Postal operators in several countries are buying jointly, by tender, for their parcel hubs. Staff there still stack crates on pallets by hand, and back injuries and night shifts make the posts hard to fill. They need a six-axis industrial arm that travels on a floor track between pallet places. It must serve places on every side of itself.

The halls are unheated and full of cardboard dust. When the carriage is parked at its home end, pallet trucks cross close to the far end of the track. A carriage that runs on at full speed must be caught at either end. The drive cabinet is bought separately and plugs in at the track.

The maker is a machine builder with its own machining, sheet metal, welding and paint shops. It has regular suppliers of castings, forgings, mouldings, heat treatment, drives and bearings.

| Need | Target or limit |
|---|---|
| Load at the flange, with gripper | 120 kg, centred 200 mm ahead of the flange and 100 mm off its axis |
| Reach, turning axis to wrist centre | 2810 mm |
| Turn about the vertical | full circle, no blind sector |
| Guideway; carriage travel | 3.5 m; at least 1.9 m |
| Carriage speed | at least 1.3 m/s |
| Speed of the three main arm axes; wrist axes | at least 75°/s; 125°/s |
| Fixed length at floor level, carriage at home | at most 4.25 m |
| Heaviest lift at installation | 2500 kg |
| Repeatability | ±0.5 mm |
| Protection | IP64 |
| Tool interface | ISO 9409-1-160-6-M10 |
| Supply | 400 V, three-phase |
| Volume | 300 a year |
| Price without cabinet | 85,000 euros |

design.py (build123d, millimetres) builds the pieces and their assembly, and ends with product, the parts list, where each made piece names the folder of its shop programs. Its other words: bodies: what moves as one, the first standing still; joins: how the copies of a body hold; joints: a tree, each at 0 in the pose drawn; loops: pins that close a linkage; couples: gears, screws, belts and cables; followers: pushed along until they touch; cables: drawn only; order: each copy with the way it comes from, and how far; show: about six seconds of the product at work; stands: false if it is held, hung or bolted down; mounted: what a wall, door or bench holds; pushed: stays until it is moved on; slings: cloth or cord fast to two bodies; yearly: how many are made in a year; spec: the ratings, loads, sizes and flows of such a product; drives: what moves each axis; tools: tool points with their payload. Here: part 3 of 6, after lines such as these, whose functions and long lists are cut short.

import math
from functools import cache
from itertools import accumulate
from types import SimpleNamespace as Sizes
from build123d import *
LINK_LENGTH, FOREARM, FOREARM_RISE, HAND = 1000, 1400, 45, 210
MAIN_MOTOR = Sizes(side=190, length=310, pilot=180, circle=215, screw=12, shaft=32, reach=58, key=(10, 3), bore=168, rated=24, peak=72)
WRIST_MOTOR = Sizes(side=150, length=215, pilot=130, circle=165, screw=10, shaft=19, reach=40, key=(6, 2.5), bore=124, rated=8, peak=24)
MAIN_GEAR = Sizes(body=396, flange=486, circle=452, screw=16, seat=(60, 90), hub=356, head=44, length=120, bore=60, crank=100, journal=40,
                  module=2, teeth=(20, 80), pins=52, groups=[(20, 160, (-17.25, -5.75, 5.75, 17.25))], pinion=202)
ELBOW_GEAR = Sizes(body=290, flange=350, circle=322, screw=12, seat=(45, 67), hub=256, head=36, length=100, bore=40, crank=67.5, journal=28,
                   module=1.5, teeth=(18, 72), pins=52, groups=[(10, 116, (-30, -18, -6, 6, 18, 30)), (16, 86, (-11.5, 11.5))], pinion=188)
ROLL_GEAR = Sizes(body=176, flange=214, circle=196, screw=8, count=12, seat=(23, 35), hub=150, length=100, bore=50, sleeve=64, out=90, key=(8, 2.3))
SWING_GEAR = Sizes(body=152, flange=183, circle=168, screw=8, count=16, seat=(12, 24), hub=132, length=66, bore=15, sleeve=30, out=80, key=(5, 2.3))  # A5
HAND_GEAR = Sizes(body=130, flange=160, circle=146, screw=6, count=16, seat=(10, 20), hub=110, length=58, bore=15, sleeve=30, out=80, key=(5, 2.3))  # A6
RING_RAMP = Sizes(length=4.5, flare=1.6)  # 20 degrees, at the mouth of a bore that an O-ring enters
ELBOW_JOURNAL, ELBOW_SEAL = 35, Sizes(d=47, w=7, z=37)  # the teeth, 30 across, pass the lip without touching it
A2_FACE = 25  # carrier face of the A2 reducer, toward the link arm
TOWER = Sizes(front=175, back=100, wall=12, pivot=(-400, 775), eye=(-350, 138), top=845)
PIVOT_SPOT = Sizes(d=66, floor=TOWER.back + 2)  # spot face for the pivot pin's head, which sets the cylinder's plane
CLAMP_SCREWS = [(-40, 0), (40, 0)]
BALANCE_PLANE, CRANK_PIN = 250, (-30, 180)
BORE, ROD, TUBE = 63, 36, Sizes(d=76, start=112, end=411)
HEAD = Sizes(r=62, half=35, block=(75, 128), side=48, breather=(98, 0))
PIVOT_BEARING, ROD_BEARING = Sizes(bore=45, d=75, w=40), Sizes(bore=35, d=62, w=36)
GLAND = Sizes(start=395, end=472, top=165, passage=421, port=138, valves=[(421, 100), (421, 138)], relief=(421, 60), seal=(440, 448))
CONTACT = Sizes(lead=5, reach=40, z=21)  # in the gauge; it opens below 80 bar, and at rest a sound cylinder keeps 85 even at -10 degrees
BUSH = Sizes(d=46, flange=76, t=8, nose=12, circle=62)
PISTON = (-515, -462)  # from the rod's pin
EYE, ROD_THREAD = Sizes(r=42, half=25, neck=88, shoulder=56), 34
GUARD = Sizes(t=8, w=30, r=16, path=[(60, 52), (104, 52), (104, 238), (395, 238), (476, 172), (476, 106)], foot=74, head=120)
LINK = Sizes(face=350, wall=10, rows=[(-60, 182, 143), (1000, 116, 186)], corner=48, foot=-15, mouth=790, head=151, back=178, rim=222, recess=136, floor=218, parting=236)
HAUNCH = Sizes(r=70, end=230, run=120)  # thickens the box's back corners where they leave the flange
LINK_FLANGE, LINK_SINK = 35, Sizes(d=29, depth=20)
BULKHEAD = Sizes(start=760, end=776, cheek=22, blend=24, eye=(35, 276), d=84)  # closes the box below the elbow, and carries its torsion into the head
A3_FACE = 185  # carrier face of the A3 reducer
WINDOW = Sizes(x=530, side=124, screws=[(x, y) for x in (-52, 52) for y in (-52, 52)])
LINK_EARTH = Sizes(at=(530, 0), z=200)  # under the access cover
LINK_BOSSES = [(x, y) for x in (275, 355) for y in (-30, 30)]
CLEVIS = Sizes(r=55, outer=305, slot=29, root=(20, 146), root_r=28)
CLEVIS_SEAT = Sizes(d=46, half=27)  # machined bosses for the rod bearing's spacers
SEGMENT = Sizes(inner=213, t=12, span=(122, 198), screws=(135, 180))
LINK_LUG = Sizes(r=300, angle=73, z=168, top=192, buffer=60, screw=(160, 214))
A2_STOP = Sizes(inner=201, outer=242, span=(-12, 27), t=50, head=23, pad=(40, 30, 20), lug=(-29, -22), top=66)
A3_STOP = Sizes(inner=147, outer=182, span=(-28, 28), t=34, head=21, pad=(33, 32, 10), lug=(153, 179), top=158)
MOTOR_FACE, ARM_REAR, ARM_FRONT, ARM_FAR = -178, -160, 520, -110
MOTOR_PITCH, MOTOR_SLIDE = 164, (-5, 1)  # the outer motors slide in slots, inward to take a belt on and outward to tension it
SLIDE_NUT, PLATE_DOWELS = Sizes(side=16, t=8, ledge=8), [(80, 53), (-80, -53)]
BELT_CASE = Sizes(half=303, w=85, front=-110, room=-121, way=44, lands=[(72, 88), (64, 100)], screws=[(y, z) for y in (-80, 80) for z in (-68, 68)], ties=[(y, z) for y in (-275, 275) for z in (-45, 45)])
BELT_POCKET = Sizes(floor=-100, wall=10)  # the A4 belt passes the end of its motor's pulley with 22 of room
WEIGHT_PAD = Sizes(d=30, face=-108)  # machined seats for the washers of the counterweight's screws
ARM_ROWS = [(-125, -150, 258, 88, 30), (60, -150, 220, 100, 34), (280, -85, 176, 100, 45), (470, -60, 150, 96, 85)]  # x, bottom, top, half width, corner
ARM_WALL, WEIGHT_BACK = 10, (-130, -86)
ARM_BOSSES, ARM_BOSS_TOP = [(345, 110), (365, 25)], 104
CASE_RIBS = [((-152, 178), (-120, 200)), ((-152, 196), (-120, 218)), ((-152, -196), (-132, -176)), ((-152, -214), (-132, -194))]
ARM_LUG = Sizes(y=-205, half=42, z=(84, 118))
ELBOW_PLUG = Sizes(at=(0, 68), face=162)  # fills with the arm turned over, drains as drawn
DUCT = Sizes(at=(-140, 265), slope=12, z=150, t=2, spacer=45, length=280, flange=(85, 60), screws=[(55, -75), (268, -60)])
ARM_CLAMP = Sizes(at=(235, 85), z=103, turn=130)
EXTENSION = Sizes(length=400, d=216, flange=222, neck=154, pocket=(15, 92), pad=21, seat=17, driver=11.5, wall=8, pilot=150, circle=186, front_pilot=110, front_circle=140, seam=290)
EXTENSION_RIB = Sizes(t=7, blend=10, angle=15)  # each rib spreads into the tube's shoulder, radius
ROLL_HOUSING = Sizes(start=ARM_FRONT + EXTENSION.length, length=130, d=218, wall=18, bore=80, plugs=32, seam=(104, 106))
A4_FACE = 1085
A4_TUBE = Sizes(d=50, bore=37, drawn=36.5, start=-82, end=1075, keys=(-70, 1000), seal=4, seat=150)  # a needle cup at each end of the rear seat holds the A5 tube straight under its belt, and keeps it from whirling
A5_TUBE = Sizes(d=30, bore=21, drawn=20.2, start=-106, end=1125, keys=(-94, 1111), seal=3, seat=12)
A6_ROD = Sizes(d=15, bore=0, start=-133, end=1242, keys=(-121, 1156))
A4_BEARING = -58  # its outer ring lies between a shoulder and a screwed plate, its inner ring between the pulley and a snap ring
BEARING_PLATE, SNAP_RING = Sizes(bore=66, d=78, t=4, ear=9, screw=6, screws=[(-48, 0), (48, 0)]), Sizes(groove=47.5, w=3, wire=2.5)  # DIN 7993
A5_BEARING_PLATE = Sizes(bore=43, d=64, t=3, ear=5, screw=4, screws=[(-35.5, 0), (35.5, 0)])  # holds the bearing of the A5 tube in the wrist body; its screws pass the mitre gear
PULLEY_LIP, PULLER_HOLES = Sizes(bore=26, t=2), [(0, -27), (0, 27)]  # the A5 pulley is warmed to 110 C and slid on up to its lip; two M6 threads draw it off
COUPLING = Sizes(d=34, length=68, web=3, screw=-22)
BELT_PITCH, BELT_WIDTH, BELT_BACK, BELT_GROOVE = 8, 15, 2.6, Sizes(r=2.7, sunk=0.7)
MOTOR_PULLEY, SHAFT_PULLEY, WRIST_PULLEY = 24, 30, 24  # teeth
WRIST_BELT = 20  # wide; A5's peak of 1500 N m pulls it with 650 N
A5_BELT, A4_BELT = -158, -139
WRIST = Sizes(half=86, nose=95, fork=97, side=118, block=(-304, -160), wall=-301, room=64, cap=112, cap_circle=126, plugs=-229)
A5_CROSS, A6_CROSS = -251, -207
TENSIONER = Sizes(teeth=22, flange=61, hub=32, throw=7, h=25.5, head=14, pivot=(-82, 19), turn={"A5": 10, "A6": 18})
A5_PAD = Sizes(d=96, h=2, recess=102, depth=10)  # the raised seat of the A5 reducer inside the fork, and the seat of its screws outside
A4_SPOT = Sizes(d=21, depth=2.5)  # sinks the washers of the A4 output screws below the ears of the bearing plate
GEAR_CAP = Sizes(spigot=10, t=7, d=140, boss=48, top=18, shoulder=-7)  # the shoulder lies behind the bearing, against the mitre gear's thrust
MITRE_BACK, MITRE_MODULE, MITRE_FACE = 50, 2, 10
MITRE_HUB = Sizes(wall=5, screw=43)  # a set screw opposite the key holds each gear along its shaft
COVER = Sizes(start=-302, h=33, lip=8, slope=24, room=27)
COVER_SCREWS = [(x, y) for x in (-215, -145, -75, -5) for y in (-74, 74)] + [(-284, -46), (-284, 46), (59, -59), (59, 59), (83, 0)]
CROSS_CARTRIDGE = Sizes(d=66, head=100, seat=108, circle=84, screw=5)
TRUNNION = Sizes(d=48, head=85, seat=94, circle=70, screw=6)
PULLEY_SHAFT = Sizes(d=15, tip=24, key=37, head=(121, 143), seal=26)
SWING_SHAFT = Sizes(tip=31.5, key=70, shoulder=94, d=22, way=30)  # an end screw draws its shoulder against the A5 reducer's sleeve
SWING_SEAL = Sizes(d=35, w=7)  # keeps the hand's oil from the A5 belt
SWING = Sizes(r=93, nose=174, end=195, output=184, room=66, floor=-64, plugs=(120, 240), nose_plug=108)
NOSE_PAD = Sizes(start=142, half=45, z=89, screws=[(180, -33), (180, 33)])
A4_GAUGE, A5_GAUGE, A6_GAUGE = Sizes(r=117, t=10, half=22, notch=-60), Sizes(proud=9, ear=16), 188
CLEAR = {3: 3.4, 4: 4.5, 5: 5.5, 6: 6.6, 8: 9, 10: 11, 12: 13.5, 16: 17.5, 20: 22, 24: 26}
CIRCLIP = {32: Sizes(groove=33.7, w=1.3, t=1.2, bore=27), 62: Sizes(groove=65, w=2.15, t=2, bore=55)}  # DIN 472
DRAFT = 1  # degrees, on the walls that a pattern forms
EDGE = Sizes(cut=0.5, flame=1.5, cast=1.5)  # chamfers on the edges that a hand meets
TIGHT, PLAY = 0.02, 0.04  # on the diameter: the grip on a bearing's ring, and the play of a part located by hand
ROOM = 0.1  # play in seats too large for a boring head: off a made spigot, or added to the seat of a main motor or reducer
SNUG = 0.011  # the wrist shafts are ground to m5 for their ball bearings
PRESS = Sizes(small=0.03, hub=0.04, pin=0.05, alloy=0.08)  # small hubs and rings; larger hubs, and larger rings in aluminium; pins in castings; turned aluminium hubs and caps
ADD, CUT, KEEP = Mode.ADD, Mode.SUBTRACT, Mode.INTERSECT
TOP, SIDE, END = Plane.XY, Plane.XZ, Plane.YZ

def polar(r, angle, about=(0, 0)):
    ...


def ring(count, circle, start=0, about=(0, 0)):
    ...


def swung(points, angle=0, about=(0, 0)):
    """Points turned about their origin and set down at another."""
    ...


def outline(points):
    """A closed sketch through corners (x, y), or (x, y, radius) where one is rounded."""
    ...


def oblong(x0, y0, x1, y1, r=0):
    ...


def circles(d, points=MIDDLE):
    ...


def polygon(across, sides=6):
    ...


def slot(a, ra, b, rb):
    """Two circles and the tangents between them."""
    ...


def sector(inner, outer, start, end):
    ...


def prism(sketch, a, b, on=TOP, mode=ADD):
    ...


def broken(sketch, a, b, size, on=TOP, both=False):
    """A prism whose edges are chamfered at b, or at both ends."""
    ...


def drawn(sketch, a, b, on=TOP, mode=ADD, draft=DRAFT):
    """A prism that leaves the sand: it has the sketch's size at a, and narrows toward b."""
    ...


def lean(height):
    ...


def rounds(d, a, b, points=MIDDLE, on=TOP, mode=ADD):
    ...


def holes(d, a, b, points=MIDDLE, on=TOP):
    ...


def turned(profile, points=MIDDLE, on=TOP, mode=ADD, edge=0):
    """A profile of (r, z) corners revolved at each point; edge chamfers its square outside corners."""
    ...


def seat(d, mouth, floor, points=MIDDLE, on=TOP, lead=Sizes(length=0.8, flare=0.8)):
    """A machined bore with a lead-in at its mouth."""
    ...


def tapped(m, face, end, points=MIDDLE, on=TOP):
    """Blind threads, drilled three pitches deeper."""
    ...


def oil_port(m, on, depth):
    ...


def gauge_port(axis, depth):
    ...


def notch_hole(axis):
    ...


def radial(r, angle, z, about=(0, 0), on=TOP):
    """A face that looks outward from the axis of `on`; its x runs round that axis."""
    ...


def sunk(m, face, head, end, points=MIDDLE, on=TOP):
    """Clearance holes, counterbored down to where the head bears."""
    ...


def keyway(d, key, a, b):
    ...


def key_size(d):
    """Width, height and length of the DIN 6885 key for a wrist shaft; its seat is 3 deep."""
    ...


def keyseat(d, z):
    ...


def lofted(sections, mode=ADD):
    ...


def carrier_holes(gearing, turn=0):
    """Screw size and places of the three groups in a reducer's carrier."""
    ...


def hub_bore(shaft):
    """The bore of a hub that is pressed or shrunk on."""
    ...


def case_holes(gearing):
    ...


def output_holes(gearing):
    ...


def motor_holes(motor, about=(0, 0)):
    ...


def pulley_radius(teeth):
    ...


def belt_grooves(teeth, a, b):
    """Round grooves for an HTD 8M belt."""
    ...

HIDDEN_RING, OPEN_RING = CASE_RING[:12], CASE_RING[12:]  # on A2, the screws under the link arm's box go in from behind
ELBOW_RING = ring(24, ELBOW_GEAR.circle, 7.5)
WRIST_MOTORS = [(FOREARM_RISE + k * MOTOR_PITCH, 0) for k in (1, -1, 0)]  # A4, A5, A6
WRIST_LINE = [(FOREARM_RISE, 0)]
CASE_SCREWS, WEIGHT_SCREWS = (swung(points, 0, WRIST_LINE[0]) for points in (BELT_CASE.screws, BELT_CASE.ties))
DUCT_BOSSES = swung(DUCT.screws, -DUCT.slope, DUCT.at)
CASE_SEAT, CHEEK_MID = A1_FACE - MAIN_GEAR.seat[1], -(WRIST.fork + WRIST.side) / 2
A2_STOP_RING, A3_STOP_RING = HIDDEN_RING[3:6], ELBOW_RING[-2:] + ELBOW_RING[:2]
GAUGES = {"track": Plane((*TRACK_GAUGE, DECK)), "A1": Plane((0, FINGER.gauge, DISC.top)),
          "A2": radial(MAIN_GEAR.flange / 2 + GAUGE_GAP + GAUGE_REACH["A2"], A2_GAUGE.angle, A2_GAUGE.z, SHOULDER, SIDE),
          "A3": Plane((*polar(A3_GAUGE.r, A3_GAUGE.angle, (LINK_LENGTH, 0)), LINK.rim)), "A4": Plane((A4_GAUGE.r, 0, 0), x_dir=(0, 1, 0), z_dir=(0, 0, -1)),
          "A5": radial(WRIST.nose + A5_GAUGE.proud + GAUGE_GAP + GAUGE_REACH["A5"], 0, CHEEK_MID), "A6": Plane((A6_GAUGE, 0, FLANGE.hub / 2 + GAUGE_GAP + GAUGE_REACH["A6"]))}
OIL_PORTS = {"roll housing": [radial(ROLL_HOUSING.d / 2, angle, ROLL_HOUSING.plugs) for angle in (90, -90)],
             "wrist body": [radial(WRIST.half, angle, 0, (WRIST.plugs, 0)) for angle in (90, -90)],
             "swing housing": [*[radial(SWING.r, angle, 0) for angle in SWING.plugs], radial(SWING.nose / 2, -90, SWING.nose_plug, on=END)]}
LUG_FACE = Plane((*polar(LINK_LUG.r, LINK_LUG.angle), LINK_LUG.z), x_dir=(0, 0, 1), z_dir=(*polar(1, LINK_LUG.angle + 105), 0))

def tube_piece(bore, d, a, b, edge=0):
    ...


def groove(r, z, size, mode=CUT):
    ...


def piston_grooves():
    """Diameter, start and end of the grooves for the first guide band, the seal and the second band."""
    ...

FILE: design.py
def make_piston():  # it runs on its guide bands, clear of the bore
    r, (a, b) = BORE / 2 - 0.25, PISTON
    with BuildPart() as part:
        turned([(0, a), (r, a), *[p for d, z0, z1 in piston_grooves() for p in ((r, z0, 0), (d / 2, z0), (d / 2, z1), (r, z1, 0))], (r, b), (0, b)], edge=1)
        tapped(24, b, b - ROD_THREAD - 2)  # blind, so that no oil passes along the thread
    return part.part


def make_piston_rod():
    rod, back, neck = (ROD - PLAY) / 2, PISTON[1], -EYE.neck
    end = lambda z, way: [(rod, z), (10, z), (10, z + 7 * way, 0), (12, z + 7 * way, 0), (12, z + ROD_THREAD * way), (0, z + ROD_THREAD * way)]
    with BuildPart() as part:
        turned([*end(back, -1)[::-1], *end(neck, 1)], edge=1.5)
    return part.part


def make_rod_eye():
    with BuildPart() as part:
        prism(circles(2 * EYE.r) + oblong(-EYE.neck, -24, 0, 24), -EYE.half, EYE.half)
        fillet(part.edges().filter_by(Axis.Z).filter_by_position(Axis.X, -EYE.r + 2, -10), 20)
        seat(ROD_BEARING.d - TIGHT, EYE.half, -ROD_BEARING.w / 2)
        holes(EYE.shoulder, -EYE.half, -ROD_BEARING.w / 2)
        holes(CIRCLIP[ROD_BEARING.d].groove, ROD_BEARING.w / 2, ROD_BEARING.w / 2 + CIRCLIP[ROD_BEARING.d].w)
        tapped(24, -EYE.neck, ROD_THREAD + 2 - EYE.neck, on=END)
    return part.part


def make_rod_pin():
    r = (ROD_BEARING.bore + TIGHT) / 2
    with BuildPart() as part:
        turned([(0, -110), (r, -110), (r, 0), (29, 0), (29, 6), (0, 6)], edge=1.5)
        tapped(10, 6, -12)  # for a puller
    return part.part


def make_pivot_pin():
    root, journal, at, back = (50 + PRESS.pin) / 2, (PIVOT_BEARING.bore - TIGHT) / 2, BALANCE_PLANE - TOWER.front, PIVOT_SPOT.floor - TOWER.front
    with BuildPart() as part:
        turned([(0, back - 8), (30, back - 8), (30, back), (root, back), (root, 0), (24.75, 1), (24.75, at - 20), (journal, at - 20), (journal, at + 19.5), (0, at + 19.5)], edge=0.8)
        tapped(12, at + 19.5, at - 4)
    return part.part


def make_end_washer():
    return tube_piece(CLEAR[12], 52, 0, 5, 0.5)


def make_pivot_cap():
    r, reach = (PIVOT_BEARING.d - TIGHT + PRESS.alloy) / 2, PIVOT_BEARING.w / 2 - HEAD.half
    with BuildPart() as part:
        turned([(33, reach), (r, reach), (r, 0), (46, 0), (46, 4), (42, 8), (0, 8), (0, 4), (33, 4)], edge=0.8)
    return part.part


def make_accumulator():
    """Diaphragm accumulator; its M20 port points to -z."""
    with BuildPart() as part:
        turned([(0, -14), (10, -14), (10, 0), (22, 0), (22, 14), (86, 14, 62), (86, 120), (87.5, 122), (87.5, 130), (86, 132), (86, 280, 76), (0, 280)])
        turned([(0, -14), (5, -14), (5, 20), (80, 20, 58), (80, 274, 72), (0, 274)], mode=CUT)
    return part.part

def make_pressure_gauge():
    with BuildPart() as part:
        turned([(0, -12), (6, -12), (6, 0), (10, 0), (10, 10), (33, 10, 4), (33, 32), (36, 32), (36, 40, 2), (30, 40), (30, 36), (0, 36)])
        prism(outline(swung([(-6, -1.5), (25, 0), (-6, 1.5)], 50)), 36, 37.5)
        rounds(12, -CONTACT.reach, -30, [(0, CONTACT.z)], END)  # outlet for the contact's lead
        extrude([Pos(0, 0, 35.5) * Rot(0, 0, 225 - 27 * k) * oblong(22, -0.5, 28, 0.5).faces()[0] for k in range(11)], 1, dir=(0, 0, 1), mode=CUT)
    return part.part


def make_bellows():
    """Its folds open to 320, and the rod draws it out to 258."""
    length, collar = 116, BUSH.d / 2
    folds = [(50 if k % 2 else 30, 16 + k * 5.4) for k in range(15)]
    with BuildPart() as part:
        turned([(collar + 2.5, 0), (collar + 2.5, 13), *folds, (20.5, 100), (20.5, length), (ROD / 2, length), (ROD / 2, 98), *[(r - 3.5, z) for r, z in folds[::-1]], (collar, 14), (collar, 0)])
    return part.part


def make_hose_clamp():
    with BuildPart() as part:
        turned([(20.2, 0), (21, 0), (21, 9), (20.2, 9)])
        rounds(9, -10, 10, [(25, 4.5)], SIDE)
    return part.part


def make_accumulator_guard():
    with BuildPart() as part:
        with BuildLine() as path:
            FilletPolyline(*GUARD.path, radius=GUARD.r)
        sweep(Plane(GUARD.path[0], x_dir=(0, 1, 0), z_dir=(1, 0, 0)) * oblong(-GUARD.t / 2, -GUARD.w / 2, GUARD.t / 2, GUARD.w / 2), path.line)
        holes(CLEAR[8], -HEAD.side, -HEAD.side - GUARD.t, [(GUARD.foot, 0)], SIDE)
        holes(CLEAR[8], GLAND.end, GLAND.end + GUARD.t, [(GUARD.head, 0)], END)
    return part.part


def make_safety_valve():
    with BuildPart() as part:
        turned([(0, -12), (6, -12), (6, 0), (14, 0), (14, 24, 3), (0, 24)])
        prism(polygon(32), 3, 17)
    return part.part


# ================================================================ link arm
LINK_SEAT = A2_FACE + MAIN_GEAR.seat[1]
ELBOW_AT = (LINK_LENGTH, 0)
SEGMENT_SCREWS = [polar(228, a) for a in SEGMENT.screws]


def link_row(x):
    """Half width and back of the box."""
    (x0, *foot), (x1, *head) = LINK.rows
    return [a + (b - a) * (x - x0) / (x1 - x0) for a, b in zip(foot, head)]


def link_section(x, wall, haunch=0):
    """The outside is widest at the parting."""
    (half, back), face, r = link_row(x), LINK.face - wall, LINK.corner - wall
    side = [(half - wall, back + wall, haunch or r), *[(half + lean(face - LINK.parting), LINK.parting)] * (not wall), (half - wall, face, r)]
    return outline([*side, *[(-y, *rest) for y, *rest in side[::-1]]])


def link_body(wall, mode, span=[x for x, *_ in LINK.rows]):
    lofted([(END.offset(x), link_section(x, wall)) for x in span], mode)


@cache
def link_arm_casting():
    k, b, rim, top, w = LINK, BULKHEAD, MAIN_GEAR.flange / 2, LINK_SEAT + LINK_FLANGE, WINDOW.side / 2
    with BuildPart() as part:
        link_body(0, ADD)
        prism(slot(CRANK_PIN, CLEVIS.r, (40, 138), 32), 180, CLEVIS.outer)
        lofted([(END.offset(x), link_section(x, k.wall, HAUNCH.r * (x <= HAUNCH.end))) for x in (k.rows[0][0], HAUNCH.end, HAUNCH.end + HAUNCH.run, LINK_LENGTH)], CUT)
        link_body(k.wall / 2, ADD, (b.start, 930))
        lofted([(END.offset(x), oblong(b.cheek - link_row(x)[0], k.rim, link_row(x)[0] - b.cheek, k.face - b.cheek, b.blend)) for x in (b.end, 940)], CUT)
        turned([(0, b.start), (b.d / 2 + 5, b.start), (b.d / 2, b.start + 5), (b.d / 2, b.end - 5), (b.d / 2 + 5, b.end), (0, b.end)], [b.eye], END, CUT)
        prism(outline([(-200, 100), (k.foot - 40, 100), (k.foot - 40, 196), (k.foot, 230, 30), (k.foot, 400), (-200, 400)]), -120, 200, SIDE, CUT)
        prism(outline([(-200, CLEVIS.outer), (k.foot, CLEVIS.outer), (k.foot, 400), (-200, 400)]), -200, -120, SIDE, CUT)
        prism(slot(CRANK_PIN, CLEVIS.r, CLEVIS.root, CLEVIS.root_r), 180, CLEVIS.outer)
        prism(outline([(k.mouth - 4, 400), (k.mouth + 14, 270, 70), (920, k.rim - 1), (1100, k.rim - 1), (1100, 400)]), -200, 200, SIDE, CUT)
        # head
        prism(slot((770, 0), 126, ELBOW_AT, k.head) & oblong(800, -200, 1200, 200), k.back, k.rim)
        fillet(part.edges().filter_by(GeomType.CIRCLE).filter_by_position(Axis.Z, k.rim, k.rim).sort_by(Axis.X)[-1], 8)
        prism(circles(2 * k.recess, [ELBOW_AT]), k.floor, k.rim + 20, mode=CUT)
        seat(140, k.floor, k.floor - 4, [ELBOW_AT], lead=Sizes(length=EDGE.cast, flare=EDGE.cast))
        holes(ELBOW_GEAR.body + 10, k.back - 20, k.back, [ELBOW_AT])
        seat(ELBOW_GEAR.hub + ROOM, k.back, A3_FACE, [ELBOW_AT])
        prism(Pos(ELBOW_AT) * sector(A3_STOP.inner + 5, A3_STOP.outer, *A3_STOP.lug), A3_STOP.top, k.back + 8)  # meets the pads of A3
        # foot
        turned([(0, LINK_SEAT), (rim - EDGE.cast, LINK_SEAT), (rim, LINK_SEAT + EDGE.cast), (rim, top, 3), (211, top), (206, 188, 14), (146, 190, 10), (122, 216, 24), (0, 220)])
        prism(sector(205, rim - 4, -60, 119), top, top + 14)
        turned([(0, LINK_SEAT), (187, LINK_SEAT), (187, 176, 5), (138, 177, 10), (114, 204, 20), (0, 208)], mode=CUT)  # room for the spur gears
        seat(MAIN_GEAR.body + ROOM, LINK_SEAT, A2_FACE + MAIN_GEAR.length + 2, lead=RING_RAMP)
        sweep_room = [polar(46, -36), polar(130, 28), polar(130, 80), polar(130, 150), polar(130, 218), polar(28, 295)]
        prism(circles(2 * EYE.r + 10, [CRANK_PIN]) + outline(swung(sweep_room, 0, CRANK_PIN)), BALANCE_PLANE - CLEVIS.slot, BALANCE_PLANE + CLEVIS.slot, mode=CUT)
        for way in (-1, 1):
            rounds(CLEVIS_SEAT.d, BALANCE_PLANE + way * CLEVIS.slot, BALANCE_PLANE + way * CLEVIS_SEAT.half, [CRANK_PIN])
        holes(64, CLEVIS.outer, k.face, [CRANK_PIN])
        seat(ROD_BEARING.bore + TIGHT - PRESS.pin, CLEVIS.outer, 192, [CRANK_PIN])
        # buffer lug, window and accessory bosses
        lug = swung([(-28, 0), (30, 0, 6), (30, -34, 12), (-28, -120)], LINK_LUG.angle + 15, polar(LINK_LUG.r, LINK_LUG.angle))
        prism(outline([*lug[:3], (215, 150), (110, 150), (60, 210)]), top + 2, LINK_LUG.top)
        broken(oblong(WINDOW.x - w - 7, -w - 7, WINDOW.x + w + 7, w + 7, 18), k.face - k.wall - 3, k.face + 3, EDGE.cast)
        prism(outline([p for t in range(0, 360, 90) for p in swung([(w - 12, w - 28, 6), (w - 28, w - 12, 6)], t, (WINDOW.x, 0))]), k.face - 20, k.face + 3, mode=CUT)
        broken(circles(24, LINK_BOSSES), k.face - k.wall - 4, k.face + 3, EDGE.cast)
        prism(slot(LINK_BOSSES[2], 4, LINK_BOSSES[3], 4), k.face - 1, k.face + 2)
        rounds(16, 172, LINK_EARTH.z, [LINK_EARTH.at])
    return part.part


def make_link_arm():
    top = LINK_SEAT + LINK_FLANGE
    with BuildPart() as part:
        add(link_arm_casting())
        holes(LINK_SINK.d, top, top - LINK_SINK.depth, OPEN_RING)
        holes(CLEAR[16], top, LINK_SEAT, OPEN_RING)
        notch_hole("A2")
        gauge_port("A3", LINK.rim - LINK.back)
        tapped(16, LINK_SEAT, LINK_SEAT + 29, HIDDEN_RING)
        tapped(8, top, top - 16, SEGMENT_SCREWS)
        for m, points in carrier_holes(ELBOW_GEAR):
            holes(CLEAR[m], A3_FACE, LINK.floor, swung(points, 0, ELBOW_AT))
        holes(4, LINK.face - LINK.wall - 3, LINK.face + 3, swung(WINDOW.screws, 0, (WINDOW.x, 0)))
        holes(8, LINK.face - LINK.wall - 4, LINK.face + 3, LINK_BOSSES)
        tapped(10, 0, -20, on=LUG_FACE)
        tapped(10, LINK_LUG.top, LINK_LUG.top - 15, [LINK_LUG.screw])
        tapped(6, LINK_EARTH.z, LINK_EARTH.z - 12, [LINK_EARTH.at])
    return part.part


def make_access_cover():
    with BuildPart() as part:
        prism(oblong(-WINDOW.side / 2, -WINDOW.side / 2, WINDOW.side / 2, WINDOW.side / 2, 12), 0, 2)
        holes(CLEAR[4], 0, 2, WINDOW.screws)
    return part.part


def make_range_segment():
    with BuildPart() as part:
        prism(sector(SEGMENT.inner, MAIN_GEAR.flange / 2 + 2, *SEGMENT.span), 0, SEGMENT.t)
        holes(CLEAR[8], 0, SEGMENT.t, SEGMENT_SCREWS)
        holes(13, 0, SEGMENT.t, [polar(229, a) for a in (127.5, 142.5, 157.5, 172.5, 187.5)])
    return part.part


def make_axis_buffer(d, length):
    with BuildPart() as part:
        turned([(0, -16), (5, -16), (5, 0), (d / 2, 0), (d / 2 - 3, length, 6), (0, length)])
    return part.part


def make_stop_block(stop, m, screws):  # z = 0 lies on the reducer's flange
    with BuildPart() as part:
        prism(sector(stop.inner, stop.outer, *stop.span), 0, stop.t)
        sunk(m, stop.t, stop.head, 0, screws)
        if stop is A3_STOP:
            notch_hole("A3")
    return part.part


def make_a2_stop():
    """It lies behind the flange, and so is drawn turned over."""
    return make_stop_block(Sizes(**vars(A2_STOP) | {"span": (-A2_STOP.span[1], -A2_STOP.span[0])}), 16, [(x, -y) for x, y in A2_STOP_RING])


def make_a3_stop():
    return make_stop_block(A3_STOP, 12, A3_STOP_RING)


# ================================================================ arm
ARM_SEAT = A3_FACE - ELBOW_GEAR.seat[1]
DUCT_SEAT = DUCT.z - DUCT.t - DUCT.spacer
ELBOW_PORT = radial(ELBOW_PLUG.face, -90, ELBOW_PLUG.at[1])
PLATE_PINS = swung(PLATE_DOWELS, 0, WRIST_LINE[0])
FOREARM_PIN = [polar(EXTENSION.circle / 2, 45)]
TAB_SCREWS, ROLL_SCREWS = case_holes(ROLL_GEAR)[::ROLL_GEAR.count - 1], case_holes(ROLL_GEAR)[1:-1]
WEIGHT_EYE = Plane((-370, 374, -55), x_dir=(0, 0, 1), z_dir=(1, 6, 0))  # a thread for the hoist, over the centre of mass


def arm_section(low, high, half, r, wall):
    """The outside is highest and lowest at the parting."""
    ends = [[(y - way * wall, way * (wall - half), r - wall), *[(y + way * lean(half), 0)] * (not wall), (y - way * wall, way * (half - wall), r - wall)] for y, way in ((high, 1), (low, -1))]
    return outline(ends[0] + ends[1])


def arm_body(wall, mode):
    rows = ARM_ROWS if not wall else [(BELT_CASE.front + 1, -150, 254, 89, 30), *ARM_ROWS[1:]]
    lofted([(END.offset(x), arm_section(*row, wall)) for x, *row in rows], mode)


def belt_case_outline():
    return oblong(FOREARM_RISE - BELT_CASE.half, -BELT_CASE.w, FOREARM_RISE + BELT_CASE.half, BELT_CASE.w, 26)


def belt_pocket():
    r = BELT_CASE.way + BELT_POCKET.wall
    with BuildPart() as part:
        prism(slot(WRIST_MOTORS[0], r, WRIST_LINE[0], r), BELT_CASE.room, BELT_POCKET.floor + BELT_POCKET.wall, END)
        fillet(part.edges().group_by(Axis.X)[-1], BELT_POCKET.wall - 1)
    return part.part


def bearing_plate_outline(more=0, p=BEARING_PLATE):
    return circles(p.d + 2 * more) + slot(p.screws[0], p.ear + more, p.screws[1], p.ear + more)


def make_bearing_plate(p=BEARING_PLATE):
    with BuildPart() as part:
        prism(bearing_plate_outline(0, p), 0, p.t)
        holes(p.bore, 0, p.t)
        holes(CLEAR[p.screw], 0, p.t, p.screws)
    return part.part


def make_a5_bearing_plate():
    return make_bearing_plate(A5_BEARING_PLATE)


@cache
def arm_housing_casting():
    c, e, boss = BELT_CASE, EXTENSION, MAIN_MOTOR.side / 2 + 5
    with BuildPart() as part:
        arm_body(0, ADD)
        prism(belt_case_outline(), ARM_REAR, c.front, END)
        turned([(0, 436), (88, 436), (e.d / 2, 474, 20), (e.d / 2, 494), (e.flange / 2, 496), (e.flange / 2, ARM_FRONT), (0, ARM_FRONT)], WRIST_LINE, END)
        for way in (-1, 1):
            drawn(outline([(c.front - 2, -240), (-92, -172, 30), (-40, -148), (c.front - 2, -140)]), 0, way * 22)
            drawn(outline([(285, 160), (304, 222, 6), (338, 222, 12), (356, 150)]), 0, way * 22)  # lug for a load on the arm
        arm_body(ARM_WALL, CUT)
        holes(168, 460, ARM_FRONT - 26, WRIST_LINE, END)
        seat(e.pilot, ARM_FRONT, ARM_FRONT - 26, WRIST_LINE, END)
        # elbow reducer's seat and oil room, and the motor's boss on the far side
        turned([(0, 48), (142, 48, 8), (158, 76), (158, 86), (178, 88), (178, ARM_SEAT), (0, ARM_SEAT)])
        prism(outline([(-62, -160), (-ARM_LUG.half, ARM_LUG.y + 20), (-ARM_LUG.half, ARM_LUG.y - 26, 10), (ARM_LUG.half, ARM_LUG.y - 26, 10), (ARM_LUG.half, ARM_LUG.y + 20), (62, -160)]), *ARM_LUG.z)
        holes(14, *ARM_LUG.z, [(0, ARM_LUG.y)])
        rounds(ELBOW_SEAL.d + 18, ELBOW_SEAL.z - 6, 50)
        rounds(28, 138, ELBOW_PLUG.face, [ELBOW_PLUG.at], SIDE)
        prism(oblong(-boss, -boss, boss, boss, 25), ARM_FAR, ARM_FAR + 32)
        seat(MAIN_MOTOR.pilot + ROOM, ARM_FAR, ARM_FAR + 32)
        # belt room, and the bearing of the outer wrist shaft
        prism(Pos(WRIST_LINE[0]) * bearing_plate_outline(13), c.room, A4_BEARING + 18, END)
        add(belt_pocket())
        rounds(WEIGHT_PAD.d, c.front - 1, WEIGHT_PAD.face, WEIGHT_SCREWS, END)
        turned([(0, 58), (130, 58, 4), (132, ARM_SEAT), (0, ARM_SEAT)], mode=CUT)
        seat(ELBOW_GEAR.body + ROOM, ARM_SEAT, A3_FACE - ELBOW_GEAR.length - 2, lead=RING_RAMP)
        seat(ELBOW_SEAL.d, 58, ELBOW_SEAL.z)
        holes(ELBOW_SEAL.d - 6, ELBOW_SEAL.z - 6, ELBOW_SEAL.z)
        prism(slot(WRIST_MOTORS[0], c.way, WRIST_MOTORS[1], c.way), ARM_REAR, c.room, END, CUT)
        prism(slot(WRIST_MOTORS[0], c.way, WRIST_LINE[0], c.way), c.room, BELT_POCKET.floor, END, CUT)
        for way, (inner, outer) in zip((-1, 1), c.lands):  # the lands that no riser feeds are no wider than their threads need
            for y0, y1 in ((-235, -outer), (-inner, inner), (outer, 235)):
                prism(oblong(FOREARM_RISE + y0, way * 54, FOREARM_RISE + y1, way * 74, 8), ARM_REAR, c.room - 26 * (way > 0 and y0 < outer), END, CUT)
            prism(oblong(FOREARM_RISE + way * 218, -44, FOREARM_RISE + way * (c.half - 14), 44, 8) - circles(38, WEIGHT_SCREWS), ARM_REAR, c.room, END, CUT)
        prism(Pos(WRIST_LINE[0]) * bearing_plate_outline(3), c.room, A4_BEARING, END, CUT)
        seat(72 + TIGHT, A4_BEARING, A4_BEARING + 12, WRIST_LINE, END)
        holes(64, A4_BEARING + 12, A4_BEARING + 18, WRIST_LINE, END)
        # bosses for the duct cover, the conduit and accessories
        drawn(circles(17, DUCT_BOSSES), 78, DUCT_SEAT)
        drawn(circles(27, ARM_BOSSES), 82, ARM_BOSS_TOP)
        for a, b in CASE_RIBS:
            prism(slot(a, 4, b, 4), c.w - 2, c.w + 8)
        drawn(Pos(ARM_CLAMP.at) * Rot(0, 0, ARM_CLAMP.turn) * oblong(-20, -54, 20, 54, 10), 82, ARM_CLAMP.z)
    return part.part


def make_arm_housing():
    with BuildPart() as part:
        add(arm_housing_casting())
        tapped(12, ARM_SEAT, ARM_SEAT - 21, ELBOW_RING)
        tapped(12, ARM_FAR, ARM_FAR + 21, motor_holes(MAIN_MOTOR))
        tapped(10, ARM_FRONT, ARM_FRONT - 23, ring(12, EXTENSION.circle, 0, WRIST_LINE[0]), END)
        tapped(8, ARM_REAR, ARM_REAR + 16, CASE_SCREWS, END)
        holes(CLEAR[16], ARM_REAR, WEIGHT_PAD.face, WEIGHT_SCREWS, END)
        holes(6, A4_BEARING, A4_BEARING + 18, swung(BEARING_PLATE.screws, 0, WRIST_LINE[0]), END)
        holes(8, ARM_FRONT, ARM_FRONT - 13, swung(FOREARM_PIN, 0, WRIST_LINE[0]), END)
        tapped(6, DUCT_SEAT, DUCT_SEAT - 12, DUCT_BOSSES)
        tapped(10, ARM_BOSS_TOP, ARM_BOSS_TOP - 15, ARM_BOSSES)
        tapped(8, ARM_CLAMP.z, ARM_CLAMP.z - 15, swung(CLAMP_SCREWS, 90 + ARM_CLAMP.turn, ARM_CLAMP.at))
        holes(8, ARM_REAR, ARM_REAR + 13, PLATE_PINS, END)
        oil_port(16, ELBOW_PORT, ELBOW_PLUG.face - 126)
    return part.part


def slide_ways():
    """Inner and outer end of the way of each outer motor's pilot, and of its four screws."""
    ends = lambda p, out: [(p[0] + out * shift, p[1]) for shift in MOTOR_SLIDE]
    motors = list(zip(WRIST_MOTORS, (1, -1)))
    return [ends(at, out) for at, out in motors], [ends(p, out) for at, out in motors for p in motor_holes(WRIST_MOTOR, at)]


def slide_slots():
    pilots, screws = slide_ways()
    return [[slot(a, d / 2, b, d / 2) for a, b in ways] for ways, d in ((pilots, WRIST_MOTOR.pilot + 2 * ROOM), (screws, CLEAR[10]))]


def nut_pockets():
    half = SLIDE_NUT.side / 2
    return [oblong(min(a[0], b[0]) - half - 3, a[1] - half - 0.25, max(a[0], b[0]) + half + 3, a[1] + half + 0.25, 3.1) for a, b in slide_ways()[1]]


def make_motor_plate():
    """With the middle motor off, the belts are reached, changed and measured through its opening."""
    pilots, screws = slide_slots()
    with BuildPart() as part:
        broken(belt_case_outline(), MOTOR_FACE, ARM_REAR, EDGE.cut, END, both=True)
        seat(WRIST_MOTOR.pilot, MOTOR_FACE, ARM_REAR, WRIST_LINE, END)
        for opening in pilots + screws:
            prism(opening, MOTOR_FACE, ARM_REAR, END, CUT)
        for pocket in nut_pockets():
            prism(pocket, MOTOR_FACE + SLIDE_NUT.ledge, ARM_REAR, END, CUT)
        holes(10, MOTOR_FACE, ARM_REAR, motor_holes(WRIST_MOTOR, WRIST_LINE[0]), END)
        holes(8 + PRESS.pin, MOTOR_FACE, ARM_REAR, PLATE_PINS, END)
        sunk(8, MOTOR_FACE, MOTOR_FACE + 9, ARM_REAR, CASE_SCREWS, END)
        holes(CLEAR[16], MOTOR_FACE, ARM_REAR, WEIGHT_SCREWS, END)
    return part.part


def make_slide_nut():
    with BuildPart() as part:
        prism(oblong(-SLIDE_NUT.side / 2, -SLIDE_NUT.side / 2, SLIDE_NUT.side / 2, SLIDE_NUT.side / 2, 1), 0, SLIDE_NUT.t)
        holes(10, 0, SLIDE_NUT.t)
    return part.part


def weight_pockets(more=0):
    return [slot((-240, 321), 12 + more, (-412, 334), 23 + more), slot((-238, -232), 12 + more, (-458, -247), 23 + more)]


@cache
def counterweight_casting():
    """Two arms above and below the wrist motors, and a back that passes them on the far side."""
    with BuildPart() as part:
        for arm in ([(MOTOR_FACE, 290), (MOTOR_FACE, 342), (-405, 380, 40), (-440, 372, 16), (-462, 305, 8), (-440, 290)],
                    [(MOTOR_FACE, -200), (MOTOR_FACE, -250), (-330, -292, 200), (-478, -294, 30), (-512, -212, 8), (-500, -200)]):
            drawn(outline(arm), BELT_CASE.w, WEIGHT_BACK[0], draft=-DRAFT)
        prism(oblong(MOTOR_FACE, -400, 0, 400), WEIGHT_BACK[0], BELT_CASE.w, mode=CUT)
        fillet([e for e in part.edges().group_by(Axis.Z)[-1] if e.center().X < MOTOR_FACE - 1], 6)
        drawn(outline([(-328, 306), (-456, 306), (-588, 145, 340), (-582, -100, 340), (-502, -220), (-328, -220)]), *WEIGHT_BACK)
        drawn(Sketch() + weight_pockets(), WEIGHT_BACK[0], BELT_CASE.w - 25, mode=CUT)  # cored from the far side
    return part.part


def make_counterweight():
    with BuildPart() as part:
        add(counterweight_casting())
        tapped(16, MOTOR_FACE, MOTOR_FACE - 36, WEIGHT_SCREWS, END)
        holes(16, 4, -34, on=WEIGHT_EYE)
    return part.part


def make_duct_cover():
    t, (start, depth) = DUCT.t, DUCT.flange
    edge = [(0, -3 * t), (DUCT.length, -3 * t), (DUCT.length, -75, 4), (250, -66), (192, -55, 150), (130, -66), (70, -95, 20), (0, -95, 8)]
    with BuildPart() as part:
        prism(outline(edge), -t, 0)
        prism(outline([(-3 * t, 0), (0, 0, 2 * t), (0, -depth), (-t, -depth), (-t, -t, t), (-3 * t, -t)]), start, DUCT.length, END)
        holes(CLEAR[6], -t, 0, DUCT.screws)
    return part.part


@cache
def extension_casting():
    e, rib, (a, b) = EXTENSION, EXTENSION_RIB, EXTENSION.pocket
    r, neck, pilot = e.d / 2, e.neck / 2, (e.pilot - ROOM) / 2
    with BuildPart() as part:
        turned([(neck - 13, -6), (pilot, -6), (pilot, 0), (e.flange / 2, 0), (e.flange / 2, a), (neck, a, 3), (neck, b, 5), (r, b, 3), (r, e.seam - 2), (r + 1, e.seam), (r, e.seam + 2), (r, e.length), (e.front_pilot / 2, e.length),
                (e.front_pilot / 2, e.length - 22), (r - e.wall, e.length - 22), (r - e.wall, b + 10, 5), (neck - e.wall, b + 10, 5), (neck - e.wall, a, 10), (neck - 13, 4)])
        seat(e.front_pilot, e.length, e.length - 22)
        rounds(e.pad, a - 1, e.seat, ring(12, e.circle))  # machined seats for the screws' washers
        half, foot = rib.t / 2, rib.t / 2 + rib.blend + 0.5
        flank = [(half, a), (half, b, rib.blend), (foot, b), (foot, b + 3)]
        section = outline([*flank, *[(-y, *rest) for y, *rest in flank[::-1]]])
        for angle in (quarter + way * rib.angle for quarter in range(0, 360, 90) for way in (-1, 1)):
            prism(section, neck - 2, r - 1, Plane(Rot(0, 0, angle) * END.location))
    return part.part


def make_extension():
    e = EXTENSION
    with BuildPart() as part:
        add(extension_casting())
        holes(CLEAR[10], 0, e.pocket[1] + 15, ring(12, e.circle))  # through the shoulder too, for the driver; plugs close them after
        holes(e.driver, e.length - 22, e.length, ring(12, e.circle))
        holes(8 + PRESS.pin, 0, 10, FOREARM_PIN)
        holes(10, e.length - 22, e.length, ring(12, e.front_circle, 15))
    return part.part


def make_roll_housing():
    h, r, pilot = ROLL_HOUSING, ROLL_HOUSING.d / 2, (EXTENSION.front_pilot - ROOM) / 2
    seam = [p for z, way in zip(h.seam, (1, -1)) for p in [(r, z - way * EDGE.cut), (r - EDGE.cut, z), (r - 1, z)][::way]]
    with BuildPart() as part:
        turned([(h.bore / 2, -5), (pilot, -5), (pilot, 0), (r, 0), *seam, (r, h.length), (ROLL_GEAR.body / 2, h.length), (ROLL_GEAR.body / 2, h.wall), (h.bore / 2, h.wall)], edge=1)
        holes(CLEAR[10], 0, h.wall, ring(12, EXTENSION.front_circle, 15))
        for face in OIL_PORTS["roll housing"]:
            oil_port(10, face, (h.d - ROLL_GEAR.body) / 2 + 1)
        tapped(8, h.length, h.length - 20, case_holes(ROLL_GEAR))
    return part.part


def make_gauge_tab():
    """Under two of the A4 reducer's screws; it carries that axis's cartridge."""
    g = A4_GAUGE
    with BuildPart() as part:
        prism(sector(ROLL_GEAR.body / 2 + 1, ROLL_GEAR.flange / 2, -g.half, g.half) + slot((ROLL_GEAR.flange / 2 - 3, 0), 12, (g.r, 0), 10), 0, g.t)
        holes(CLEAR[8], 0, g.t, TAB_SCREWS)
        holes(10, 0, g.t, [(g.r, 0)])
    return part.part


def make_long_shaft(shaft):
    with BuildPart() as part:
        turned([(0, shaft.start), ((shaft.d + SNUG) / 2, shaft.start), ((shaft.d + SNUG) / 2, shaft.end), (0, shaft.end)], edge=0.3)
        if shaft.bore:  # needle cups sit in both ends, and a seal in front
            turned([(0, shaft.start), (shaft.bore / 2, shaft.start), (shaft.bore / 2, shaft.start + shaft.seat), (shaft.drawn / 2, shaft.start + shaft.seat), (shaft.drawn / 2, shaft.end - 12 - shaft.seal),
                    (shaft.bore / 2, shaft.end - 12 - shaft.seal), (shaft.bore / 2, shaft.end), (0, shaft.end)], mode=CUT)
        else:
            tapped(6, shaft.end, shaft.end - 12)
        for z in shaft.keys:
            keyseat(shaft.d, z)
    return part.part


A4_RING_AT = A4_BEARING + 12 + SNAP_RING.wire / 2


def make_a4_shaft():
    with BuildPart() as part:
        add(make_long_shaft(A4_TUBE))
        groove((SNAP_RING.groove + SNAP_RING.w) / 2, A4_RING_AT, SNAP_RING.w / 2)
    return part.part


def make_a5_shaft():
    return make_long_shaft(A5_TUBE)


def make_a6_shaft():
    return make_long_shaft(A6_ROD)


def shaft_pulley_blank(shaft, belt, barrel, room):
    """The toothed rim overhangs backward, round what lies inside it. Both pulleys are shrunk on."""
    r, end, lip = pulley_radius(SHAFT_PULLEY), shaft.start + 24 - 2 * (shaft is A5_TUBE), PULLEY_LIP
    bore = (hub_bore(shaft.d + SNUG) if shaft is A5_TUBE else shaft.d - PRESS.alloy) / 2
    inside = [(bore, shaft.start), (lip.bore / 2, shaft.start), (lip.bore / 2, shaft.start - lip.t), (room / 2, shaft.start - lip.t), (room / 2, belt)] if shaft is A5_TUBE else [(bore, belt)]
    with BuildPart() as part:
        turned([(r, belt, 0), (r, belt + BELT_WIDTH + 1, 0), (barrel / 2, belt + BELT_WIDTH + 1), (barrel / 2, end), (bore, end), *inside], edge=0.5)
    return part.part


A4_PULLEY, A5_PULLEY = (A4_TUBE, A4_BELT, 62, 50), (A5_TUBE, A5_BELT, 46, 38)


def make_shaft_pulley(shaft, belt, barrel, room):
    with BuildPart() as part:
        add(shaft_pulley_blank(shaft, belt, barrel, room))
        belt_grooves(SHAFT_PULLEY, belt, belt + BELT_WIDTH + 1)
        keyway(shaft.d, (8, 2.3), belt, shaft.start + 24)
        if shaft is A5_TUBE:
            holes(6, belt, belt + BELT_WIDTH + 1, PULLER_HOLES)
    return part.part


def make_a4_pulley():
    return make_shaft_pulley(*A4_PULLEY)


def make_a5_pulley():
    return make_shaft_pulley(*A5_PULLEY)


def make_motor_pulley(belt):  # its flanges guide the belt
    r, bore, near = pulley_radius(MOTOR_PULLEY), hub_bore(WRIST_MOTOR.shaft) / 2, MOTOR_FACE - belt
    far = near - BELT_WIDTH - 1
    with BuildPart() as part:
        turned([(bore, -5), (20, -5), (20, near + 1), (r + 3, near + 1), (r + 3, near), (r, near), (r, far), (r + 3, far), (r + 3, far - 1), (bore, far - 1)], edge=0.5)
        belt_grooves(MOTOR_PULLEY, far, near)
        keyway(WRIST_MOTOR.shaft, (6, 2.8), far - 1, 0)
    return part.part


def make_coupling():  # a set screw holds it on the motor's shaft; it plugs on to the rod's key by hand, and slides there as the arm warms
    motor, rod, step, c = (WRIST_MOTOR.shaft + PLAY) / 2, (A6_ROD.d + SNUG + PLAY) / 2, -WRIST_MOTOR.reach - 1, COUPLING
    with BuildPart() as part:
        turned([(motor, -5), (c.d / 2, -5), (c.d / 2, -c.length), (rod, -c.length), (rod, step - c.web), (0, step - c.web), (0, step), (motor, step)], edge=0.5)
        keyway(WRIST_MOTOR.shaft, (6, 2.8), step, 0)
        keyway(A6_ROD.d, (5, 2.3), -c.length, step - c.web)
        holes(5, -c.d / 2, 0, [(0, c.screw)], END)
    return part.part

def make_belt(first, second, centres):  # its teeth are left off
    a, b = pulley_radius(first), pulley_radius(second)
    with BuildPart() as part:
        prism(slot((0, 0), a + BELT_BACK, (centres, 0), b + BELT_BACK) - slot((0, 0), a, (centres, 0), b), 0, BELT_WIDTH)
    return part.part


def tensioned_loop(cross, roller, back):
    """Round two pulleys, with the upper run pushed out by a third."""
    r, idler = pulley_radius(WRIST_PULLEY) + back, pulley_radius(TENSIONER.teeth) + back
    a, b = (cross, 0), (0, 0)
    up, down = (math.degrees(math.atan2(roller[1], roller[0] - p[0]) + way * math.acos((r - idler) / math.dist(p, roller))) for p, way in ((a, 1), (b, -1)))
    with BuildSketch() as sketch:
        with BuildLine():
            ThreePointArc(polar(r, up, a), polar(r, 180, a), polar(r, 270, a))
            Line(polar(r, 270, a), polar(r, 270, b))
            ThreePointArc(polar(r, 270, b), polar(r, 0, b), polar(r, down, b))
            Line(polar(r, down, b), polar(idler, down, roller))
            ThreePointArc(polar(idler, down, roller), polar(idler, 90, roller), polar(idler, up, roller))
            Line(polar(idler, up, roller), polar(r, up, a))
        make_face()
    return sketch.sketch


def make_wrist_belt(cross, roller):  # its teeth are left off
    with BuildPart() as part:
        prism(tensioned_loop(cross, roller, BELT_BACK) - tensioned_loop(cross, roller, 0), 0, WRIST_BELT)
    return part.part


def make_tensioner_hub():  # turned about its screw, it sets the belt
    r = TENSIONER.hub / 2
    with BuildPart() as part:
        turned([(0, 0), (r + 2, 0), (r + 2, 1.4), (r, 1.4), (r, 8), (r + 2, 8), (r + 2, 13), (r, 13), (r, TENSIONER.h), (0, TENSIONER.h)])
        sunk(8, TENSIONER.h, TENSIONER.head, 0, [(TENSIONER.throw, 0)])
        prism(Pos(-r / 2, 0) * polygon(6), TENSIONER.h - 8, TENSIONER.h, mode=CUT)  # for the key that turns it
    return part.part


def make_tensioner_roller():  # its flanges guide the belt
    bore, r, flange, top = TENSIONER.hub / 2 + 0.04, pulley_radius(TENSIONER.teeth), TENSIONER.flange / 2, TENSIONER.h
    low = top - WRIST_BELT - 3
    with BuildPart() as part:
        turned([(bore, low), (flange, low), (flange, low + 1), (r, low + 1), (r, top - 1), (flange, top - 1), (flange, top), (bore, top), (bore, 13.05), (bore + 2, 13.05), (bore + 2, 7.95), (bore, 7.95)])
        belt_grooves(TENSIONER.teeth, low + 1, top - 1)
    return part.part


# ================================================================ wrist
A4_OUT = A4_FACE - FOREARM
A5_SEAT = WRIST.side - A5_PAD.depth
IDLERS = {axis: polar(TENSIONER.throw, 180 + turn, TENSIONER.pivot) for axis, turn in TENSIONER.turn.items()}
SMALL_SEAT = (32 - TIGHT) / 2


def cheek_outline(inset=0, start=COVER.start):
    half = WRIST.half - inset
    with BuildSketch() as sketch:
        add(outline([(start + inset / 3, -half, 22), (0, -half), (0, half), (start + inset / 3, half, 22)]))
        Circle(WRIST.nose - inset)
        fillet(sketch.vertices().filter_by_position(Axis.X, -60, -10), 60)
    return sketch.sketch


@cache
def wrist_body_casting():
    w, c = WRIST, CROSS_CARTRIDGE
    with BuildPart() as part:
        prism(cheek_outline(0, w.block[0]), -w.side, w.side)
        prism(oblong(w.block[1], -w.fork, 200, w.fork + A5_PAD.h, 6), -200, 200, SIDE, CUT)
        rounds(A5_PAD.d, w.fork, w.side)
        rounds(176, A4_OUT - 3, w.block[0] + 30, on=END)
        # gear room
        prism(oblong(-72, -w.room, 72, w.room, 30), w.wall + 12, w.block[1] - 16, END, CUT)
        holes(w.cap, w.wall, w.block[1] - 16, on=END)
        seat(w.cap, w.block[1], w.block[1] - 16, on=END)
        seat(47 + TIGHT, w.wall, w.wall - 9, on=END)
        holes(40, A4_OUT, w.wall - 9, on=END)
        seat(ROLL_GEAR.hub, A4_OUT - 3, A4_OUT, on=END)
        for x, way in ((A5_CROSS, 1), (A6_CROSS, -1)):
            holes(c.head + 1, way * c.seat, way * w.side, [(x, 0)])
            seat(c.d, way * c.seat, way * 40, [(x, 0)])
        holes(SWING_SHAFT.way, w.fork, w.side)
        holes(A5_PAD.recess, A5_SEAT, w.side)
        seat(SWING_SEAL.d, A5_SEAT, A5_SEAT - SWING_SEAL.w)
        seat(110 - PRESS.hub, -w.side, 13 - w.side)
        holes(102, 13 - w.side, -w.fork)
    return part.part


def make_wrist_body():
    w, c = WRIST, CROSS_CARTRIDGE
    with BuildPart() as part:
        add(wrist_body_casting())
        holes(CLEAR[10], A4_OUT, w.wall, output_holes(ROLL_GEAR), END)
        holes(A4_SPOT.d, w.wall, w.wall - A4_SPOT.depth, output_holes(ROLL_GEAR), END)
        tapped(A5_BEARING_PLATE.screw, w.wall, w.wall - 8, A5_BEARING_PLATE.screws, END)
        for face in OIL_PORTS["wrist body"]:
            oil_port(10, face, 15)
        notch_hole("A4")
        notch_hole("A5")
        tapped(5, w.block[1], w.block[1] - 11, ring(4, w.cap_circle, 45), END)
        holes(CLEAR[10], w.side, w.fork, output_holes(SWING_GEAR))
        for x, way in ((A5_CROSS, 1), (A6_CROSS, -1)):
            tapped(8, way * w.side, way * (w.side - 12), [(TENSIONER.pivot[0], way * TENSIONER.pivot[1])])
            tapped(5, way * c.seat, way * (c.seat - 14), ring(6, c.circle, 30, (x, 0)))
            tapped(6, way * w.side, way * (w.side - 14), COVER_SCREWS)
    return part.part


def belt_room(more=0):
    stations = [((x, 0), r + more) for x, r in ((A5_CROSS, 39), (-150, 56), (TENSIONER.pivot[0], 61), (0, 56))]
    return Sketch() + [slot(*a, *b) for a, b in zip(stations, stations[1:])]


@cache
def wrist_cover_casting():
    with BuildPart() as part:
        lofted([(TOP, cheek_outline()), (TOP.offset(COVER.lip), cheek_outline(0.5)), (TOP.offset(COVER.h), cheek_outline(COVER.slope))])
        drawn(belt_room(), 0, COVER.room, mode=CUT, draft=2 * DRAFT)  # belt room
    return part.part


def make_wrist_cover():
    with BuildPart() as part:
        add(wrist_cover_casting())
        turned([(0, COVER.h), (7, COVER.h), (7, COVER.lip), (3.3, COVER.lip), (3.3, 0), (0, 0)], COVER_SCREWS, mode=CUT)
    return part.part


def make_gear_cap():
    g, r, clip = GEAR_CAP, (WRIST.cap - ROOM) / 2, CIRCLIP[32]
    front = g.shoulder + 9
    with BuildPart() as part:
        turned([(14, -g.spigot), (r, -g.spigot), (r, 0), (g.d / 2, 0), (g.d / 2, g.t), (g.boss / 2, g.t), (g.boss / 2, g.top), (SMALL_SEAT, g.top),
                (SMALL_SEAT, front + clip.w, 0), (clip.groove / 2, front + clip.w), (clip.groove / 2, front), (SMALL_SEAT, front, 0), (SMALL_SEAT, g.shoulder), (14, g.shoulder, 0)], edge=0.5)
        holes(CLEAR[5], 0, g.t, ring(4, WRIST.cap_circle, 45))
    return part.part


def make_cartridge(c):
    """Two bearings and a seal for a shaft with a mitre gear; z = 0 is the gear's apex."""
    r, top, head = (c.d - PLAY) / 2, WRIST.side, (c.head + TIGHT * (c is TRUNNION)) / 2
    with BuildPart() as part:
        turned([(SMALL_SEAT, MITRE_BACK), (r, MITRE_BACK), (r, c.seat), (head, c.seat), (head, top), (SMALL_SEAT, top), (SMALL_SEAT, top - 9), (PULLEY_SHAFT.seal / 2, top - 9), (PULLEY_SHAFT.seal / 2, MITRE_BACK + 9), (SMALL_SEAT, MITRE_BACK + 9)], edge=0.5)
        sunk(c.screw, top, top - c.screw - 0.5, c.seat, ring(6, c.circle, 30))
    return part.part


def make_cross_cartridge():
    return make_cartridge(CROSS_CARTRIDGE)


def make_trunnion():
    return make_cartridge(TRUNNION)


SPINDLE = (PULLEY_SHAFT.d + SNUG) / 2


def pulley_shaft_blank():
    s, r = PULLEY_SHAFT, pulley_radius(WRIST_PULLEY)
    with BuildPart() as part:
        turned([(0, s.tip), (SPINDLE, s.tip), (SPINDLE, WRIST.side), (10, WRIST.side, 0), (10, s.head[0]), (r, s.head[0], 0), (r, s.head[1], 0), (0, s.head[1])], edge=0.5)
    return part.part


def make_pulley_shaft():
    with BuildPart() as part:
        add(pulley_shaft_blank())
        belt_grooves(WRIST_PULLEY, *PULLEY_SHAFT.head)
        keyseat(PULLEY_SHAFT.d, PULLEY_SHAFT.key)
    return part.part


def swing_shaft_blank():
    """A cone leads the seal's lip on to the journal."""
    s, head, r, journal = SWING_SHAFT, PULLEY_SHAFT.head, pulley_radius(WRIST_PULLEY), SWING_SHAFT.d / 2
    with BuildPart() as part:
        turned([(0, s.tip), (SPINDLE, s.tip), (SPINDLE, s.shoulder), (journal - 1, s.shoulder), (journal, s.shoulder + 3), (journal, head[0]), (r, head[0], 0), (r, head[1], 0), (0, head[1])], edge=0.5)
    return part.part


def make_swing_shaft():
    with BuildPart() as part:
        add(swing_shaft_blank())
        belt_grooves(WRIST_PULLEY, *PULLEY_SHAFT.head)
        keyseat(PULLEY_SHAFT.d, SWING_SHAFT.key)
        tapped(6, SWING_SHAFT.tip, SWING_SHAFT.tip + 12)
    return part.part


FLANGE_SHAFT = Sizes(end=172, key=140, collar=6)


def flange_shaft_blank():
    s = PULLEY_SHAFT
    with BuildPart() as part:
        turned([(0, s.tip), (SPINDLE, s.tip), (SPINDLE, WRIST.side), (10, WRIST.side), (10, WRIST.side + FLANGE_SHAFT.collar), (SPINDLE, WRIST.side + FLANGE_SHAFT.collar), (SPINDLE, FLANGE_SHAFT.end), (0, FLANGE_SHAFT.end)], edge=0.5)
    return part.part


def make_flange_shaft():
    with BuildPart() as part:
        add(flange_shaft_blank())
        for z in (PULLEY_SHAFT.key, FLANGE_SHAFT.key):
            keyseat(PULLEY_SHAFT.d, z)
    return part.part


def make_mitre_gear(teeth, bore):
    """Apex at the origin, hub toward +z, a tooth and the keyway on +x."""
    m, cone, hub = MITRE_MODULE, MITRE_MODULE * teeth / math.sqrt(2), bore + 2 * MITRE_HUB.wall
    toe, base = 1 - MITRE_FACE / cone, cone * math.cos(math.radians(20))
    spot = lambda rise, scale=1: ((cone + rise) / math.sqrt(2) * scale, (cone - rise) / math.sqrt(2) * scale)
    roll = lambda r: math.tan(a := math.acos(min(base / r, 1))) - a
    gap = lambda rise: (cone + rise) * ((math.pi * m / 2 + 0.2) / (2 * cone) - roll(cone) + roll(cone + rise))
    rises = [-1.25 * m, -0.5 * m, 0, 0.5 * m, 1.2 * m]
    flank = [Vector(spot(h)[0], way * gap(h), spot(h)[1]) for way in (1, -1) for h in rises[::way]]
    cutter = Solid.make_loft([Wire.make_polygon([p * f for p in flank]) for f in (toe - 0.06, 1.06)], True)
    web, heel, inside = spot(-1.7 * m, toe), spot(-2.2 * m), hub_bore(bore + SNUG) / 2
    with BuildPart() as part:
        turned([(inside, web[1]), web, spot(m, toe), spot(m), heel, (hub / 2, heel[1]), (hub / 2, MITRE_BACK), (inside, MITRE_BACK)])
        add([cutter.rotate(Axis.Z, 360 * (k + 0.5) / teeth) for k in range(teeth)], mode=CUT)
        keyway(bore, (key_size(bore)[0], 2.3), 0, MITRE_BACK)
        holes(5, -hub / 2, 0, [(0, MITRE_HUB.screw)], END)
    return part.part


SWING_A5, SWING_A6 = WRIST.fork - SWING_GEAR.seat[1], SWING.output - HAND_GEAR.seat[1]


@cache
def swing_housing_casting():
    s, t, g = SWING, TRUNNION, HAND_GEAR
    with BuildPart() as part:
        turned([(0, -t.seat), (s.r, -t.seat, 8), (s.r, SWING_A5), (0, SWING_A5)])
        turned([(0, 30), (s.nose / 2 - 12, 30), (s.nose / 2, 70, 60), (s.nose / 2, s.end), (0, s.end)], on=END)
        holes(SWING_GEAR.flange + 10, SWING_A5, 100)
        prism(oblong(NOSE_PAD.start, -NOSE_PAD.half, s.end, NOSE_PAD.half, 6), 70, NOSE_PAD.z)
        prism(oblong(A6_GAUGE - 11, -11, s.end, 11, 3), NOSE_PAD.z, GAUGES["A6"].origin.Z)
        ear = GAUGES["A5"].origin.X
        prism(slot((0, CHEEK_MID), 10, (0, -76), 16), ear - A5_GAUGE.ear, ear, END)
        holes(2 * s.r - 16, -100, -t.seat)
        turned([(0, s.floor), (s.room, s.floor, 14), (s.room, 40), (0, 40)], mode=CUT)
        seat(SWING_GEAR.body, SWING_A5, WRIST.fork - SWING_GEAR.length - 2)
        seat(t.d, -t.seat, -50)
        holes(g.flange + 2, SWING_A6, s.end, on=END)
        seat(g.body, SWING_A6, s.output - g.length - 2, on=END)
        holes(120, t.seat, s.output - g.length, on=END)
        seat(t.d, t.seat, 45, on=END)
    return part.part
